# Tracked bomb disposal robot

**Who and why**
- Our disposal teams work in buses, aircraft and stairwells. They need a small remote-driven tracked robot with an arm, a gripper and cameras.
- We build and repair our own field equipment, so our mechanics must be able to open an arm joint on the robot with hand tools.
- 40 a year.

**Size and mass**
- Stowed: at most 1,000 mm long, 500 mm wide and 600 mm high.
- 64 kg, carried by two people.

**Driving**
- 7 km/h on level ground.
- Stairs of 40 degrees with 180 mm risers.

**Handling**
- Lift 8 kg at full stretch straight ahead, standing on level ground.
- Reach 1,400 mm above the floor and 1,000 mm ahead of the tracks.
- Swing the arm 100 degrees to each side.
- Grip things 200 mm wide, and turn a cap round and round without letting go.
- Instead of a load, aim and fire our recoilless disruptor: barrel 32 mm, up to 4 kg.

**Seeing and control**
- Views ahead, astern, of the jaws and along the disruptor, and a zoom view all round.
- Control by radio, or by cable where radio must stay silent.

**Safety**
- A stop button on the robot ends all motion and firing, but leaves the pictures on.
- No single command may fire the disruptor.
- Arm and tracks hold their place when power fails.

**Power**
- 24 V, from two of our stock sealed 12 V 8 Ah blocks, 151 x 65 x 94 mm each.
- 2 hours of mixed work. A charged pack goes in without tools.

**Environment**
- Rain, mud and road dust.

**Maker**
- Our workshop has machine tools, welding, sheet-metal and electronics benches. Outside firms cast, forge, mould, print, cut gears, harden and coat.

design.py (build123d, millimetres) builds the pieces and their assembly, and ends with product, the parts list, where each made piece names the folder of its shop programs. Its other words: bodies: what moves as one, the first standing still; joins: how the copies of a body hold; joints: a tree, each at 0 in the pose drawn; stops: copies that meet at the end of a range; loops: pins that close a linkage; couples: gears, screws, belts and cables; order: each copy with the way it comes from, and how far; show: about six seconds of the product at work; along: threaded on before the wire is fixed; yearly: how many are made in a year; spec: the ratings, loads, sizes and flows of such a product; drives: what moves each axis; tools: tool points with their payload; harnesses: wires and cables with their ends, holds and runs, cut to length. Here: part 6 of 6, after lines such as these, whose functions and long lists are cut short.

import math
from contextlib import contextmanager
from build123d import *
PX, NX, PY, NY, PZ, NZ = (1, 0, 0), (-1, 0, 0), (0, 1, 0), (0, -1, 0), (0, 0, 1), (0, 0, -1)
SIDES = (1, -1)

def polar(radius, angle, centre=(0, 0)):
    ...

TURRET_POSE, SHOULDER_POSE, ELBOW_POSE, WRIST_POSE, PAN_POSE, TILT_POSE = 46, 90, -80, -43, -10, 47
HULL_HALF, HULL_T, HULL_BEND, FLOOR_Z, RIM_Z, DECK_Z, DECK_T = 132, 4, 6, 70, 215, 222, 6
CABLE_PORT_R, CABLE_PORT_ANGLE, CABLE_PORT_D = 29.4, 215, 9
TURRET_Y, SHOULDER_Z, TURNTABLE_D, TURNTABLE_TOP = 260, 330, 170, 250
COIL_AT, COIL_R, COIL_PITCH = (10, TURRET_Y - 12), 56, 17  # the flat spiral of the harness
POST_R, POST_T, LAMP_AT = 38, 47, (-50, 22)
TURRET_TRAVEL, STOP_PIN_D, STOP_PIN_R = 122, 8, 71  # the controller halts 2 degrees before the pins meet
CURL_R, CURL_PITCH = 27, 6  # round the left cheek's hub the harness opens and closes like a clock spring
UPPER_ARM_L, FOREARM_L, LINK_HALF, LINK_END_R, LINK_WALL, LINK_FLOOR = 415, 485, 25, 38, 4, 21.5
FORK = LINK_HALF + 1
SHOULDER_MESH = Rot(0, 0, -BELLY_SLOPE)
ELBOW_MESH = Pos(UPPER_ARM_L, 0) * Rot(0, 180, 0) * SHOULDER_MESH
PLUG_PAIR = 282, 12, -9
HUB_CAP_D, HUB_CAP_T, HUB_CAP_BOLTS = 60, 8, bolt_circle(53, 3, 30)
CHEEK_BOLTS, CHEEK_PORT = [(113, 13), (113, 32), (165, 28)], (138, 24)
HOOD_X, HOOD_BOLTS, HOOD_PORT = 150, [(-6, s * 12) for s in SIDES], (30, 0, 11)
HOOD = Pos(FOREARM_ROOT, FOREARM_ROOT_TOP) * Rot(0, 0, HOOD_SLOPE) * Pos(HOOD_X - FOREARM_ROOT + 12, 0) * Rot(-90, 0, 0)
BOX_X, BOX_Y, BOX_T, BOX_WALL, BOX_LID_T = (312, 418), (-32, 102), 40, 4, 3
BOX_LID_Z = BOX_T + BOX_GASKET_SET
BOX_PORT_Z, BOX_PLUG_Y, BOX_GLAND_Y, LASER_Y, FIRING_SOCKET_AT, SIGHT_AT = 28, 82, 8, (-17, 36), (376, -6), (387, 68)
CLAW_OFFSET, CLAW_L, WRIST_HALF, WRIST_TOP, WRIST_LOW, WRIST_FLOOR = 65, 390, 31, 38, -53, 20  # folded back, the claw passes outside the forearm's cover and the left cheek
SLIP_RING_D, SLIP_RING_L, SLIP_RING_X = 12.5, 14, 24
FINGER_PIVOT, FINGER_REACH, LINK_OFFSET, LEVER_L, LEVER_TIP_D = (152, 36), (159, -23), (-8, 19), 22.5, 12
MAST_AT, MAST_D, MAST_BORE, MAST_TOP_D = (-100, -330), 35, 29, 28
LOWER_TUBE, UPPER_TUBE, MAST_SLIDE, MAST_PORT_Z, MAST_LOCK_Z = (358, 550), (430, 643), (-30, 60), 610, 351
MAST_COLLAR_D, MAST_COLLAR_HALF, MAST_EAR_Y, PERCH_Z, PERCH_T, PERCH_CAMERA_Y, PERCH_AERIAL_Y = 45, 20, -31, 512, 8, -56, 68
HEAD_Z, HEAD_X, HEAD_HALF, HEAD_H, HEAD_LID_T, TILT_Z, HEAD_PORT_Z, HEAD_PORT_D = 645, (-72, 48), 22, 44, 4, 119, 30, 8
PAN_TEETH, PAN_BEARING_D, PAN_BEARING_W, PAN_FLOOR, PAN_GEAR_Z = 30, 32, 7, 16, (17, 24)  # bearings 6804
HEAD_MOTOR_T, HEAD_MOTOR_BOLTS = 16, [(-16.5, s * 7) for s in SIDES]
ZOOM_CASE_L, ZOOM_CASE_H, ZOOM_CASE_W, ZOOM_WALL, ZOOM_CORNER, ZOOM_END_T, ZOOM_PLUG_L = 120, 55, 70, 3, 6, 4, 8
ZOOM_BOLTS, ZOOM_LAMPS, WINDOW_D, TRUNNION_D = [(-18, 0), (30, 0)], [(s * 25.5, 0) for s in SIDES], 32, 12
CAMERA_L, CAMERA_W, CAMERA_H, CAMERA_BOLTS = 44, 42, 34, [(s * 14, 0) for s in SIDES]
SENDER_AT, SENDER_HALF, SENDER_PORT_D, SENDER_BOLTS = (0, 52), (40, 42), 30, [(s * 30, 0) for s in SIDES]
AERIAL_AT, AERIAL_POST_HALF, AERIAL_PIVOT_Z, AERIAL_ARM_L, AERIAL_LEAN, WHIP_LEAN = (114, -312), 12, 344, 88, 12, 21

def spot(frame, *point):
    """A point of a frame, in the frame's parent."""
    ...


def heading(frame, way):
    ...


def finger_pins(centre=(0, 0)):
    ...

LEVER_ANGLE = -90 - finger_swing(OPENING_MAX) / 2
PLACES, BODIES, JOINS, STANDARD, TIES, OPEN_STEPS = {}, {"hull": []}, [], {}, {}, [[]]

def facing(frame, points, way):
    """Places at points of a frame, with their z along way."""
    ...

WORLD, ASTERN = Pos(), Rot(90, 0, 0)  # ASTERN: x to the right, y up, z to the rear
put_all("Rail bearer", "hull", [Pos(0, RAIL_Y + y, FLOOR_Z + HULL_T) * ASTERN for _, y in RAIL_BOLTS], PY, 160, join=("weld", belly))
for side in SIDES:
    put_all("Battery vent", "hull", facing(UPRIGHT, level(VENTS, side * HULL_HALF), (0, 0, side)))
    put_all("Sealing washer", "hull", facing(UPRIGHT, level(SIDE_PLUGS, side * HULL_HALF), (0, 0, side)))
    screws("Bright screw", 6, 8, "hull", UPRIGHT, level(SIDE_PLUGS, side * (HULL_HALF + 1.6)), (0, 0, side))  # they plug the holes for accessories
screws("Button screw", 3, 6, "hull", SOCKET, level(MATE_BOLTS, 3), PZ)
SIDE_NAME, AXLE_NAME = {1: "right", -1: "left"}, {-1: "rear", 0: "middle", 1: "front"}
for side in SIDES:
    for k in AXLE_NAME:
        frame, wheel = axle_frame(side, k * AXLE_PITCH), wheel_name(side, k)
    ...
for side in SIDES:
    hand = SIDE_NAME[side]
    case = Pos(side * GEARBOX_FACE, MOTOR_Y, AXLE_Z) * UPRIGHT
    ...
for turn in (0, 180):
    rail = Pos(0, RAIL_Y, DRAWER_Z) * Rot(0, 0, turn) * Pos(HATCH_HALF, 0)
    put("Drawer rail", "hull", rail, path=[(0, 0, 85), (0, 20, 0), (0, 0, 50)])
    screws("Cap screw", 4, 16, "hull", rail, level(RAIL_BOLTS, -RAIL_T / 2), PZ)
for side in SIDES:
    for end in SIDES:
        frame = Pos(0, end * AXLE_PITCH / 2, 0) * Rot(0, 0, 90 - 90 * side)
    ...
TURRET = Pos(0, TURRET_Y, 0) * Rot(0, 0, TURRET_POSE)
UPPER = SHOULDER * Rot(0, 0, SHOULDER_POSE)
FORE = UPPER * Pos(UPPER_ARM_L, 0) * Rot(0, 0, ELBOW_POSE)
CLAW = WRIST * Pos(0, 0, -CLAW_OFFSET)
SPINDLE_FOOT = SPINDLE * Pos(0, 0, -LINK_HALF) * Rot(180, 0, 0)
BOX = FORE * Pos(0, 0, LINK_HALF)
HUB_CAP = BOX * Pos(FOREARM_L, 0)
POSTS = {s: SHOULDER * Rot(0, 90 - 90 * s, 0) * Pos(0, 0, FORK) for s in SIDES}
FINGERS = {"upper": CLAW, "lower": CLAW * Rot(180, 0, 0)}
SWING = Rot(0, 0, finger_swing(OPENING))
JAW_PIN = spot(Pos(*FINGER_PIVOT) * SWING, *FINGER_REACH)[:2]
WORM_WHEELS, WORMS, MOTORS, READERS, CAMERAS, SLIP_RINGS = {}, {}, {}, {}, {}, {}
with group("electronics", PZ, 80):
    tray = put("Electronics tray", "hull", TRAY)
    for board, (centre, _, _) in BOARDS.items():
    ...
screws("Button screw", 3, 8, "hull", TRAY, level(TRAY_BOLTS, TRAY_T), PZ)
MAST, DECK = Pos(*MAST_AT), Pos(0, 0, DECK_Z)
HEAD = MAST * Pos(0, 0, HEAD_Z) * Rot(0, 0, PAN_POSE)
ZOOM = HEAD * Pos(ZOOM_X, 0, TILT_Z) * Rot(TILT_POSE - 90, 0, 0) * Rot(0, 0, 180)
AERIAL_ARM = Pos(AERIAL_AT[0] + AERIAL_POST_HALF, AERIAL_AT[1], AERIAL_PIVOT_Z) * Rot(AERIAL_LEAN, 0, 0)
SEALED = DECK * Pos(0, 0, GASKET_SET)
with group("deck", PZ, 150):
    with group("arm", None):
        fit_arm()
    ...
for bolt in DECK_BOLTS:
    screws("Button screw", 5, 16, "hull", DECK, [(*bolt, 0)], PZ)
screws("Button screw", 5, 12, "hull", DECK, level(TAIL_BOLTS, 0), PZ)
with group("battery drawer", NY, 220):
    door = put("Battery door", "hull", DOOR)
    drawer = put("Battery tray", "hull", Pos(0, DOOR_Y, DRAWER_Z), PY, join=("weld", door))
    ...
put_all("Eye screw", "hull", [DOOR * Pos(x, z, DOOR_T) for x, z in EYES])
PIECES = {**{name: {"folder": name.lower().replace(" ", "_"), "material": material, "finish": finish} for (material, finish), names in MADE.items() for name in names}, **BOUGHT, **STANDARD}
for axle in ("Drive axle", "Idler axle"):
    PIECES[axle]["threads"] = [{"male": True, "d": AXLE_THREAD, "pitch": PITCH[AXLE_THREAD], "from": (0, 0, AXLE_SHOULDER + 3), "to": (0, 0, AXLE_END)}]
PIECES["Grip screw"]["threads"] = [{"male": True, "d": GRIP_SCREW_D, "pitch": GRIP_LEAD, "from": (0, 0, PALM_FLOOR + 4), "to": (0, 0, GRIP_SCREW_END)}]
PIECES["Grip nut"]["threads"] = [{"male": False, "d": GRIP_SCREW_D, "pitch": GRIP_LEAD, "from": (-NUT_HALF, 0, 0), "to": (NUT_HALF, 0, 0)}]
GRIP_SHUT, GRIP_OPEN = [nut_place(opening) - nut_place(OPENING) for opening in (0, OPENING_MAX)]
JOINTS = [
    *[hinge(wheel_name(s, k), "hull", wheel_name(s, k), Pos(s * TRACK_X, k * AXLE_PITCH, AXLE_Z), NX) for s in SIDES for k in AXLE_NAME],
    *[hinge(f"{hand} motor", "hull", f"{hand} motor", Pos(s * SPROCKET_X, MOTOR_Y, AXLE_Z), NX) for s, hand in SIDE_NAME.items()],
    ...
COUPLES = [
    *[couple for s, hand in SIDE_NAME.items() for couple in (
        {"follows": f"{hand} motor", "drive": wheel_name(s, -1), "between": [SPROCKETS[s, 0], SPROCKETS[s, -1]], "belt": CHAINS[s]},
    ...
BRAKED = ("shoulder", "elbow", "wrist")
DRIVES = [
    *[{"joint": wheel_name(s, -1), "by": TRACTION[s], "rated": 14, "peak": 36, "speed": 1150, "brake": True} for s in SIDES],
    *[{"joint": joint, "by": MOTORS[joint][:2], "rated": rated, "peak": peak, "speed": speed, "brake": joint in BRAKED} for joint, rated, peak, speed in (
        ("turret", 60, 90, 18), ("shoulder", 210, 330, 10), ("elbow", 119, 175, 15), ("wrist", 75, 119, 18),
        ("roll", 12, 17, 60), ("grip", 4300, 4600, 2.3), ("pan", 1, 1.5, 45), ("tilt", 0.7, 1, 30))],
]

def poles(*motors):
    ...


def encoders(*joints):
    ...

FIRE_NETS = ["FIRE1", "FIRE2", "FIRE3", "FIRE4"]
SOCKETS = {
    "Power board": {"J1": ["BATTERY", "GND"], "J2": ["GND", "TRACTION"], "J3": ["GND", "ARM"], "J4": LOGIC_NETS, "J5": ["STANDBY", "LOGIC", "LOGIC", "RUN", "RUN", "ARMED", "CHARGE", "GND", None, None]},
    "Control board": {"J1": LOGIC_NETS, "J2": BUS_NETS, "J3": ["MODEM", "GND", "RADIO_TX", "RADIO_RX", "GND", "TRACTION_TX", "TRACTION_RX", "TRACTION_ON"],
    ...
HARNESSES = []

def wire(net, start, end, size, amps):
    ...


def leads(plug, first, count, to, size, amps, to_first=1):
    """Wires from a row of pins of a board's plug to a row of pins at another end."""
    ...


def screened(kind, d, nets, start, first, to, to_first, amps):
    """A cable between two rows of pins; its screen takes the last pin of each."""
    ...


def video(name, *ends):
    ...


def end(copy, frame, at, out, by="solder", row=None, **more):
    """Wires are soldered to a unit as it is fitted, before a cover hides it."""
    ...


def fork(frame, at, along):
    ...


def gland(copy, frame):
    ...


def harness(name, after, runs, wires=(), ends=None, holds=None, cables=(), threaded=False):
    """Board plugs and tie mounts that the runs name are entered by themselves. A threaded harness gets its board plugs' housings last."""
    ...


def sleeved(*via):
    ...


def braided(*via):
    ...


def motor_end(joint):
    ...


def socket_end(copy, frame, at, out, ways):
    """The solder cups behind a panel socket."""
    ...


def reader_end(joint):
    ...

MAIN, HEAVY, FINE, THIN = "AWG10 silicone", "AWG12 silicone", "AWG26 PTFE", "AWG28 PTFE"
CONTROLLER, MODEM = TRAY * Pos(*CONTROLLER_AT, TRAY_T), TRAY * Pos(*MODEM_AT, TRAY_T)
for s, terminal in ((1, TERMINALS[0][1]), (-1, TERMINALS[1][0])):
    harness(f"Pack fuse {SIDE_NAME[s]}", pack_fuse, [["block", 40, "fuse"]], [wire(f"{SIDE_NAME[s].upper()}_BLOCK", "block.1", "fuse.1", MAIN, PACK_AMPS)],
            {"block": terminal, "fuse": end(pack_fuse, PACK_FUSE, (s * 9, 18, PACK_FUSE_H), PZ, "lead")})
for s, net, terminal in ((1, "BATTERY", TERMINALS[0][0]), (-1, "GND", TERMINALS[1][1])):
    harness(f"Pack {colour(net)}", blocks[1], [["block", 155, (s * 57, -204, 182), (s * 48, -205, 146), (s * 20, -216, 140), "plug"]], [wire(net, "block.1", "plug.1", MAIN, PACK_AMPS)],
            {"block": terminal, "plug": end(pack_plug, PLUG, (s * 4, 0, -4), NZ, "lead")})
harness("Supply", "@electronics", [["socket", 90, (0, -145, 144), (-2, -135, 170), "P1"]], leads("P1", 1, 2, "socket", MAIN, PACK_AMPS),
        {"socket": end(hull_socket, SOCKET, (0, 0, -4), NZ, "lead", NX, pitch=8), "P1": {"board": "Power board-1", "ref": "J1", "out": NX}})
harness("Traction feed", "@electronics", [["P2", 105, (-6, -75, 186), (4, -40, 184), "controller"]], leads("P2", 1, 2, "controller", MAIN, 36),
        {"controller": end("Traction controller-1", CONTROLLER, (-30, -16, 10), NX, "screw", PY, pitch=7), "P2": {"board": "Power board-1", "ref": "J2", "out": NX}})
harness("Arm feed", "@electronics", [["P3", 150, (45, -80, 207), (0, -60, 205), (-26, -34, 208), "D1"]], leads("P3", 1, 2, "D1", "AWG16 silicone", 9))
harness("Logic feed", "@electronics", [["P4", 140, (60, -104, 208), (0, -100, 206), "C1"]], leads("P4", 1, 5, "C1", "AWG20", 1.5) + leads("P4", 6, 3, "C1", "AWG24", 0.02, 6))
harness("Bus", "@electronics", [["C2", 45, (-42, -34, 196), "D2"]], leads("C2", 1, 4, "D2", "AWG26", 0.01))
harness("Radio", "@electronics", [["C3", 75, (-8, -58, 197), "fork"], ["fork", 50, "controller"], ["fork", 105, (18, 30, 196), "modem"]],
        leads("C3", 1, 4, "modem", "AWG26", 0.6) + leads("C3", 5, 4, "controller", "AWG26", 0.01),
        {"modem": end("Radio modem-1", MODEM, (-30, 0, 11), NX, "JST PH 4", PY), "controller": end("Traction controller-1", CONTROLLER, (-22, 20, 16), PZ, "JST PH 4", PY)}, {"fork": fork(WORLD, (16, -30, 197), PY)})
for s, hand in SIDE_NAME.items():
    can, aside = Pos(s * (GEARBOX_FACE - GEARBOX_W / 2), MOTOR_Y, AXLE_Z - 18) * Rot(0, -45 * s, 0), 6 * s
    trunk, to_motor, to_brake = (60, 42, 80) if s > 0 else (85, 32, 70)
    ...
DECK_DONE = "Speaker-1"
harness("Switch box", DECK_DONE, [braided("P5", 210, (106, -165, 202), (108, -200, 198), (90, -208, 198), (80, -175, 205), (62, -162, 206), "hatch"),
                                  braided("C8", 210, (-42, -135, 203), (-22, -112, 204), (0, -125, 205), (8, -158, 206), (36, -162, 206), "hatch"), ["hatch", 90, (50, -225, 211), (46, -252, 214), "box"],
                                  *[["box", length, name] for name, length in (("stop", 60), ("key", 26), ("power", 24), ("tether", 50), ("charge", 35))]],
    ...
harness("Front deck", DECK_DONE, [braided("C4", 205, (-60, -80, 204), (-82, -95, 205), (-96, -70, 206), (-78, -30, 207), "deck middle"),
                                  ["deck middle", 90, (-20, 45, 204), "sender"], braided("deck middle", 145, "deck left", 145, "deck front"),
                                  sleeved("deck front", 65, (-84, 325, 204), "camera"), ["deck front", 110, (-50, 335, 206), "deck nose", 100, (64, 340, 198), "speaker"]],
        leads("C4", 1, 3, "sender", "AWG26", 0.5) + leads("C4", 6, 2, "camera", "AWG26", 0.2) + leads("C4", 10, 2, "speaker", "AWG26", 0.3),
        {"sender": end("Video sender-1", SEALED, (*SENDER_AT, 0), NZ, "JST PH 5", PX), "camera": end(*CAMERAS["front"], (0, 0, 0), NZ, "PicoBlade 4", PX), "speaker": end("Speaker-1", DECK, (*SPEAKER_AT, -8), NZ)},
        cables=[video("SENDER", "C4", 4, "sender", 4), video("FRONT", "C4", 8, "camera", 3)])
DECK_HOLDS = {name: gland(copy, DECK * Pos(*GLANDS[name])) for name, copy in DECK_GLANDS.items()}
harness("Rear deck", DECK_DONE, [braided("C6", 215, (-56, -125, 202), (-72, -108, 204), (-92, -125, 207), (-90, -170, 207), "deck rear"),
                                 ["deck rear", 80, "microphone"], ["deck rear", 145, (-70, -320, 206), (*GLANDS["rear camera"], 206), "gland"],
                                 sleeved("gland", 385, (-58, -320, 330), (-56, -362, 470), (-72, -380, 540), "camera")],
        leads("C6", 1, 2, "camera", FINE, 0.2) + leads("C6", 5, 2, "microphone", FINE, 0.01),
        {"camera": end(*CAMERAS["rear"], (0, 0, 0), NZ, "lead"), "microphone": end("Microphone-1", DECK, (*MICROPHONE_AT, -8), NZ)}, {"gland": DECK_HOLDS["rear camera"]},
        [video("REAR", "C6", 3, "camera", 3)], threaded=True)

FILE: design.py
harness("Mast", DECK_DONE, [braided("C7", 205, (-96, -130, 200), (-90, -98, 200), (-68, -96, 202), (-62, -160, 208), "deck mast", 90, (-52, -245, 203), "gland"),
                            sleeved("gland", 335, (-40, -262, 340), (-26, -272, 460), (-56, -288, 522), "perch", 200, (-142, -286, 534), (-150, -262, 580), (-112, -274, 610), "port"),
                            ["port", 55, (*MAST_AT, 625), "ring"]],
        leads("C7", 1, 7, "ring", FINE, 0.4), {"ring": end(SLIP_RINGS["pan"][0], HEAD, (0, 0, PAN_GEAR_Z[1] - SLIP_RING_L), NZ, "lead")},
        {"gland": DECK_HOLDS["mast"], "port": {"by": "Grommet-1", **fork(MAST, (0, MAST_TOP_D / 2 - 1, MAST_PORT_Z), NY)}}, [video("ZOOM", "C7", 8, "ring", 8)], threaded=True)
harness("Video aerial", DECK_DONE, [["sender", 90, (10, 20, 204), "deck centre", 145, "deck back", 190, (-4, -230, 212), (-16, -300, 207), "gland", 320, (-10, -300, 380), (-60, -262, 440), "aerial"]],
        ends={"sender": end("Video sender-1", SEALED, (SENDER_AT[0] + 8, SENDER_AT[1] - 4, 0), NZ, "lead"),
              "aerial": end("Video aerial-1", MAST, (0, PERCH_AERIAL_Y, PERCH_Z + PERCH_T - 10), NZ, "SMA", fitted_in_place=True)},
        holds={"gland": DECK_HOLDS["video aerial"]}, cables=[{"kind": "coax RG316", "d": 2.5, "from": "sender", "to": "aerial"}])
harness("Data aerial", DECK_DONE, [["modem", 235, (100, -8, 198), (60, -10, 204), (46, -45, 206), (85, -65, 206), "deck right", 145, "deck corner", 120, (84, -312, 196), "gland",
                                    200, (105, -342, 305), spot(AERIAL_ARM, 25, -12, 12), spot(AERIAL_ARM, 22, -2, 34), "aerial"]],
        ends={"modem": end("Radio modem-1", MODEM, (22, -18, 11), NY, "SMA"), "aerial": end("Whip aerial-1", AERIAL_ARM, (11, 0, AERIAL_ARM_L - 8), NZ, "SMA", fitted_in_place=True)},
        holds={"gland": DECK_HOLDS["data aerial"]}, cables=[{"kind": "coax RG316", "d": 2.5, "from": "modem", "to": "aerial"}])

# ---- Camera head
MAST_NETS = SOCKETS["Control board"]["J7"]
LAMP_ENDS = {f"lamp {count}": end(f"Zoom lamp-{count}", ZOOM, (x, y, ZOOM_CASE_L / 2 - 6), NZ) for count, (x, y) in enumerate(ZOOM_LAMPS, 1)}
harness("Head", "@yoke", [["ring", 7, "fork"], ["fork", 16, "pan"], ["fork", 120, spot(HEAD, -20, 13, 36), spot(HEAD, -48, 12.5, 38), spot(HEAD, -62, 1, 47), "tilt"],
                          sleeved("fork", 210, spot(HEAD, 46, 0, HEAD_PORT_Z), spot(HEAD, 70, 0, 60), spot(HEAD, 68, 0, 105), spot(HEAD, 44, 0, TILT_Z), "zoom case"), ["zoom case", 44, "zoom"],
                          ["zoom case", 40, "lamp 2"], ["zoom case", 105, spot(ZOOM, -18, 20, 42), spot(ZOOM, 18, 20, 44), "lamp 1"]],
        [wire(net, f"ring.{k + 1}", pin, THIN, 0.4) for k, (net, pin) in enumerate(zip(MAST_NETS, "pan.1 pan.2 tilt.1 tilt.2 zoom.1 zoom.2 zoom.3".split()))] +
        [wire(net, f"zoom.{k + 5}", f"{lamp}.{k}", THIN, 0.03) for lamp in LAMP_ENDS for k, net in enumerate(("+12V", "ZOOM_LAMP"), 1)],
        {"ring": end(SLIP_RINGS["pan"][1], HEAD, (0, 0, PAN_GEAR_Z[1] + 2), PZ, "lead"), "pan": end(MOTORS["pan"][0], MOTORS["pan"][2], (9, 0, -13), PX),
         "tilt": end(MOTORS["tilt"][0], MOTORS["tilt"][2], (-39, 0, -HEAD_MOTOR_T / 2), NX), "zoom": end("Zoom camera-1", ZOOM, (-19, -15, 33), NX, row=PZ, pitch=1.5), **LAMP_ENDS},
        {"fork": fork(HEAD, (0, 0, 33), PZ)}, [video("ZOOM", "ring", 8, "zoom", 4)], threaded=True)

# The far tail is wound round the left cheek's hub, pushed into the shut forearm, and plugged behind the forearm's cover. A free coil under the spindle takes up the turret's travel.
PORTS = [spot(mesh, *polar(CABLE_PORT_R, CABLE_PORT_ANGLE))[:2] for mesh in (SHOULDER_MESH, ELBOW_MESH)]
COIL = [(*polar(COIL_R - COIL_PITCH * k / 4, 180 - 90 * k, COIL_AT), FLOOR_Z + HULL_T + 6) for k in range(7)]
ELBOW_CURL = [spot(FORE, *polar(CURL_R, 90 + 45 * k), -FORK - 4 - CURL_PITCH * k / 8) for k in range(13)]
ARM_OPEN = "Turret case bottom-1"
BOX_NETS = SOCKETS["Control board"]["J5"][:7] + SOCKETS["Control board"]["J9"] + poles("ROLL", "GRIP")


def firing_cable(*ends):
    return screened("5x0.05 screened robot cable, FEP", 1.8, ["FIRE_RETURN", *FIRE_NETS], *ends, 0.3)


def forearm_plug(out, mate):
    return {"by": "DF11 20", "body": "forearm", "at": spot(FORE, *PLUG_PAIR), "out": heading(FORE, out), "row": heading(FORE, PY), "mates": f"{mate}.pair", "fitted_in_place": True}


harness("Turret", ARM_OPEN, [braided("D5", 205, (-52, 30, 202), (-84, 45, 202), (-84, 75, 202), (-55, 72, 203), (-30, 66, 205), "turret"),
                             ["turret", 105, (14, 100, 196), (14, 80, 194), (34, 78, 192), "motor"], ["turret", 140, "reader"]],
        leads("D5", 4, 2, "motor", "AWG20 PTFE", 3.8) + leads("D5", 1, 3, "reader", FINE, 0.03), {"motor": motor_end("turret"), "reader": reader_end("turret")})
harness("Arm", spindle_grommet, [
    ["D3", 60, (-52, 124, 203), "tray"], braided("D4", 140, (-90, 60, 194), (-62, 125, 194), "tray"), braided("C5", 225, (-78, -20, 200), (-76, 110, 200), "tray"),
    ["C9", 250, (-98, -30, 205), (-92, 110, 203), "tray"], braided("tray", 145, (-40, 170, 124), "hanger"),
    braided("hanger", 560, *COIL, (16, TURRET_Y - 34, 92), (0, TURRET_Y - 12, 125), "spindle"),
    braided("spindle", 160, (0, TURRET_Y, 228), spot(TURRET, -22, 0, 246), spot(POSTS[-1], 0, -76, 20), "left post"), ["left post", 40, "left lamp"],
    ["spindle", 160, spot(TURRET, 5, 0, 230), spot(TURRET, 22, 0, 246), spot(POSTS[1], 0, -76, 20), "right post", 40, "right lamp"],
    braided("left post", 209, *[spot(POSTS[-1], *point) for point in ((10, -25, 33), (27, -6, 22), (8, -27, 8))], spot(UPPER, *PORTS[0], -LINK_HALF), spot(UPPER, 0, -29, -16), "upper root"),
    ["upper root", 55, "shoulder reader"], ["upper root", 140, "upper middle"], ["upper middle", 50, "shoulder motor"], ["upper middle", 65, "elbow motor"],
    ["upper middle", 125, "upper far", 85, "upper tip"], ["upper far", 90, "elbow reader"],
    braided("upper tip", 475, spot(UPPER, UPPER_ARM_L, -29, -16), spot(UPPER, *PORTS[1], 1.5 - LINK_HALF), *ELBOW_CURL, "cheek"),
    ["cheek", 150, spot(FORE, *CHEEK_PORT, -LINK_HALF), spot(FORE, 165, 12, -12), "forearm"], ["forearm", 60, "pair"], ["forearm", 90, "wrist motor"]],
    leads("D3", 7, 2, "shoulder motor", "AWG20 PTFE flex", 5) + leads("D3", 9, 2, "wrist motor", "AWG22 PTFE flex", 3) + leads("D3", 1, 4, "pair", FINE, 1.5, 14) + leads("D3", 11, 2, "elbow motor", "AWG20 PTFE flex", 4.7) +
    leads("D4", 1, 3, "shoulder reader", THIN, 0.03) + leads("D4", 4, 3, "elbow reader", THIN, 0.03) + leads("D4", 7, 3, "pair", THIN, 0.03, 18) +
    [w for k, joint in enumerate(BRAKED) for w in leads("D4", 10 + 2 * k, 2, f"{joint} motor", THIN, 0.2, 3)] +
    leads("C5", 1, 3, "pair", THIN, 0.4) + leads("C5", 8, 2, "left lamp", THIN, 0.13) + leads("C5", 10, 2, "right lamp", THIN, 0.13),
    {**{f"{joint} motor": motor_end(joint) for joint in BRAKED}, **{f"{joint} reader": reader_end(joint) for joint in ("shoulder", "elbow")}, "pair": forearm_plug(NX, "Forearm"),
     **{f"{SIDE_NAME[s]} lamp": end(f"Turret lamp-{count}", POSTS[s], (s * (POST_R - 13), *LAMP_AT), (-s, 0, 0)) for count, s in enumerate(SIDES, 1)}},
    {"tray": fork(WORLD, (-44, 142, 188), (0.3, 0.8, -0.5)), "spindle": {"by": spindle_grommet, **fork(SPINDLE_FOOT, (0, 0, -2), NZ)}, "forearm": fork(FORE, (222, 18, -10), PX)},
    [video("SIGHT", "C5", 4, "pair", 4), video("CLAW", "C5", 6, "pair", 6), firing_cable("C9", 1, "pair", 8)], threaded=True)
harness("Forearm", "@wrist worm set", [
    ["pair", 66, spot(FORE, 310, 8, 2), "hump"], ["pair", 115, "forearm tip", 60, "wrist reader"],
    sleeved("hump", 250, spot(FORE, 255, 8, 2), spot(FORE, 192, 24, 0), spot(FORE, 176, 40, 0), spot(FORE * HOOD, 16, 0, 6), spot(FORE * HOOD, *HOOD_PORT), "plug")],
    [wire(BOX_NETS[pin - 1], f"pair.{pin}", f"plug.{pin}", size, amps) for pins, size, amps in ((range(1, 4), THIN, 0.4), (range(14, 18), FINE, 1.5)) for pin in pins] +
    [wire(net, f"pair.{len(BOX_NETS) + k}", f"wrist reader.{k}", THIN, 0.03) for k, net in enumerate(encoders("WRIST"), 1)],
    {"pair": forearm_plug(PX, "Arm"), "wrist reader": reader_end("wrist"),
     "plug": end("Arm socket-1", BOX, (BOX_X[0] - 57, BOX_PLUG_Y, BOX_PORT_Z - 10), NX, "M12 17", drawn="Arm plug-1", after="Arm plug-1", fitted_in_place=True)},
    cables=[video("SIGHT", "pair", 4, "plug", 4), video("CLAW", "pair", 6, "plug", 6), firing_cable("pair", 8, "plug", 8)])
SPLICES = {"+12V": "supply splice", "GND": "return splice", "LASER": "laser splice"}  # crimped and sleeved, so that each cup of the socket takes one wire
BOX_PINS = {net: f"socket.{BOX_NETS.index(net) + 1}" for net in BOX_NETS}
BOX_LOADS = {"sight": ["+12V", "GND"], "low laser": ["+12V", "LASER"], "high laser": ["+12V", "LASER"], "firing": ["FIRE_RETURN", *FIRE_NETS],
             "camera": ["+12V", "GND"], "roll": poles("ROLL"), "ring": poles("GRIP")}
harness("Firing box", "@firing box lid", [
    ["socket", 33, "box"], *[["box", length, name] for name, length in (("sight", 26), ("low laser", 120), ("high laser", 80), ("firing", 90), ("gland", 110))],
    *[["box", 48, splice] for splice in SPLICES.values()], sleeved("gland", 105, spot(HUB_CAP, -14, 2, 52), "hub"),
    ["hub", 226, *[spot(CLAW, *point) for point in ((0, 0, 12), (4, -13, -10), (-8, -20, -19), (-22, 0, -21), (-8, 21, -18))], "wrist"],  # loose in the shaft, and in a curl under it
    ["wrist", 95, spot(CLAW, 32, 26, -4), spot(CLAW, 18, 24, 6), spot(CLAW, 3, 12, 2), "ring"], ["wrist", 115, spot(CLAW, 33, 12, -21), spot(CLAW, 26, -20, -21), spot(CLAW, 14, -36, -8), "roll"],
    sleeved("wrist", 60, spot(CLAW, 42, 14, -20), "camera")],
    [wire(net, BOX_PINS[net], f"{splice}.1", FINE, 0.4) for net, splice in SPLICES.items()] +
    [wire(net, f"{SPLICES[net]}.1" if net in SPLICES else BOX_PINS[net], f"{name}.{k}", FINE, 1.5 if name in ("roll", "ring") else 0.2) for name, nets in BOX_LOADS.items() for k, net in enumerate(nets, 1)],
    {"socket": socket_end("Arm socket-1", BOX, (BOX_X[0] + 8, BOX_PLUG_Y, BOX_PORT_Z - 10), PX, len(BOX_NETS)), "sight": end(*CAMERAS["sight"], (-CAMERA_L / 2, 14, CAMERA_H / 2), NX),
     **{f"{name} laser": end(f"Aiming laser-{count}", BOX, (BOX_X[1] - 6, y, BOX_PORT_Z), NX) for count, (name, y) in enumerate(zip(("low", "high"), LASER_Y), 1)},
     "firing": socket_end("Firing socket-1", BOX, (*FIRING_SOCKET_AT, BOX_LID_Z + BOX_LID_T - 8), NZ, 5), "camera": end(*CAMERAS["claw"], (0, 0, 0), NZ), "roll": motor_end("roll"),
     "ring": end(SLIP_RINGS["roll"][0], CLAW, (SLIP_RING_X - SLIP_RING_L, 0, 0), NX, "lead"),
     **{splice: {"on": "Firing box-1", "by": "splice", "body": "forearm", **fork(BOX, (324 + 7 * k, 22, 14), NY)} for k, splice in enumerate(SPLICES.values())}},
    {"box": fork(BOX, (344, 62, 18), NY), "gland": gland("Cable gland-2", facing(BOX, [(BOX_X[1], BOX_GLAND_Y, BOX_PORT_Z)], PX)[0]),
     "hub": gland("Cable gland-1", HUB_CAP * Pos(0, 0, HUB_CAP_T))},
    [video("SIGHT", "socket", 4, "sight", 3), video("CLAW", "socket", 6, "camera", 3)], threaded=True)
harness("Grip", "@roll spindle", [["ring", 14, "motor"]], [wire(net, f"ring.{k}", f"motor.{k}", FINE, 1) for k, net in enumerate(poles("GRIP"), 1)],
        {"ring": end(SLIP_RINGS["roll"][1], CLAW, (SLIP_RING_X + 2, 0, 0), PX, "lead"), "motor": motor_end("grip")})

product = {
    "name": "Tracked bomb disposal robot",
    "yearly": 40,
    "pieces": PIECES,
    "bodies": BODIES,
    "joins": JOINS,
    "joints": JOINTS,
    "stops": [*[{"joint": "mast fold", "at": end, "between": ["Mast foot-1", "Mast socket-1"]} for end in (0, 90)],
              *[{"joint": "mast slide", "at": end, "between": ["Upper mast tube-1", "Set screw M5x12-1"]} for end in MAST_SLIDE],
              *[{"joint": "tilt", "at": end - TILT_POSE, "between": ["Tilt pin-1", "Tilt tower-1"]} for end in (-90, 90)],
              *[{"joint": "turret", "at": -s * TURRET_TRAVEL - TURRET_POSE, "between": [f"Turret stop pin-{count}", "Deck stop pin-1"]} for count, s in enumerate(SIDES, 1)],
              {"joint": "grip", "at": GRIP_OPEN, "between": ["Grip nut-1", "Stop washer-1"]}],
    "loops": [loop for name, frame in FINGERS.items() for loop in (
        {"between": [f"{name} link", f"{name} jaw"], "at": spot(frame, *finger_pins(JAW_PIN)[1]), "axis": heading(frame, PZ)},
        {"between": ["grip nut", f"{name} lever"], "type": "slot", "at": spot(frame * Pos(*FINGER_PIVOT) * SWING, *polar(LEVER_L, LEVER_ANGLE)), "axis": heading(frame, PZ), "along": heading(frame, PY)})],
    "couples": COUPLES,
    "drives": DRIVES,
    # At full stretch ahead, standing on level ground. This still needs the front foot, which isn't drawn: without it 8 kg stays within 0.9 m of reach. The control board works out the tipping moment from the joints' angles, the shoulder's current and its tilt sensor:
    # with this load it drives only within 0.9 m of reach, brakes at 0.1 g, and keeps within 0.8 m of the turret over the side.
    "tools": [{"on": "Palm-1", "at": spot(CLAW, CLAW_L - 40, 0), "payload_kg": 8}],
    "harnesses": HARNESSES,
    "order": OPEN_STEPS[0],
    "show": [
        {"move": {"right rear wheel": 180, "left rear wheel": 180, "turret": -TURRET_POSE, "tilt": -60, "grip": GRIP_OPEN}, "seconds": 1.5},
        {"move": {"shoulder": -42, "elbow": 5, "wrist": -15}, "seconds": 1.3},
        {"move": {"grip": GRIP_SHUT / 2, "roll": 90}, "seconds": 1},
        {"move": {"shoulder": 20, "elbow": -10, "wrist": 20, "turret": -125, "pan": -60, "tilt": -30}, "seconds": 1.7},
        {"move": {joint: 0 for joint in ("right rear wheel", "left rear wheel", "turret", "shoulder", "elbow", "wrist", "roll", "grip", "pan", "tilt")}, "seconds": 1.5},
    ],
    "spec": {"grams": 64000, "volts": 24, "run_hours": 2},
}
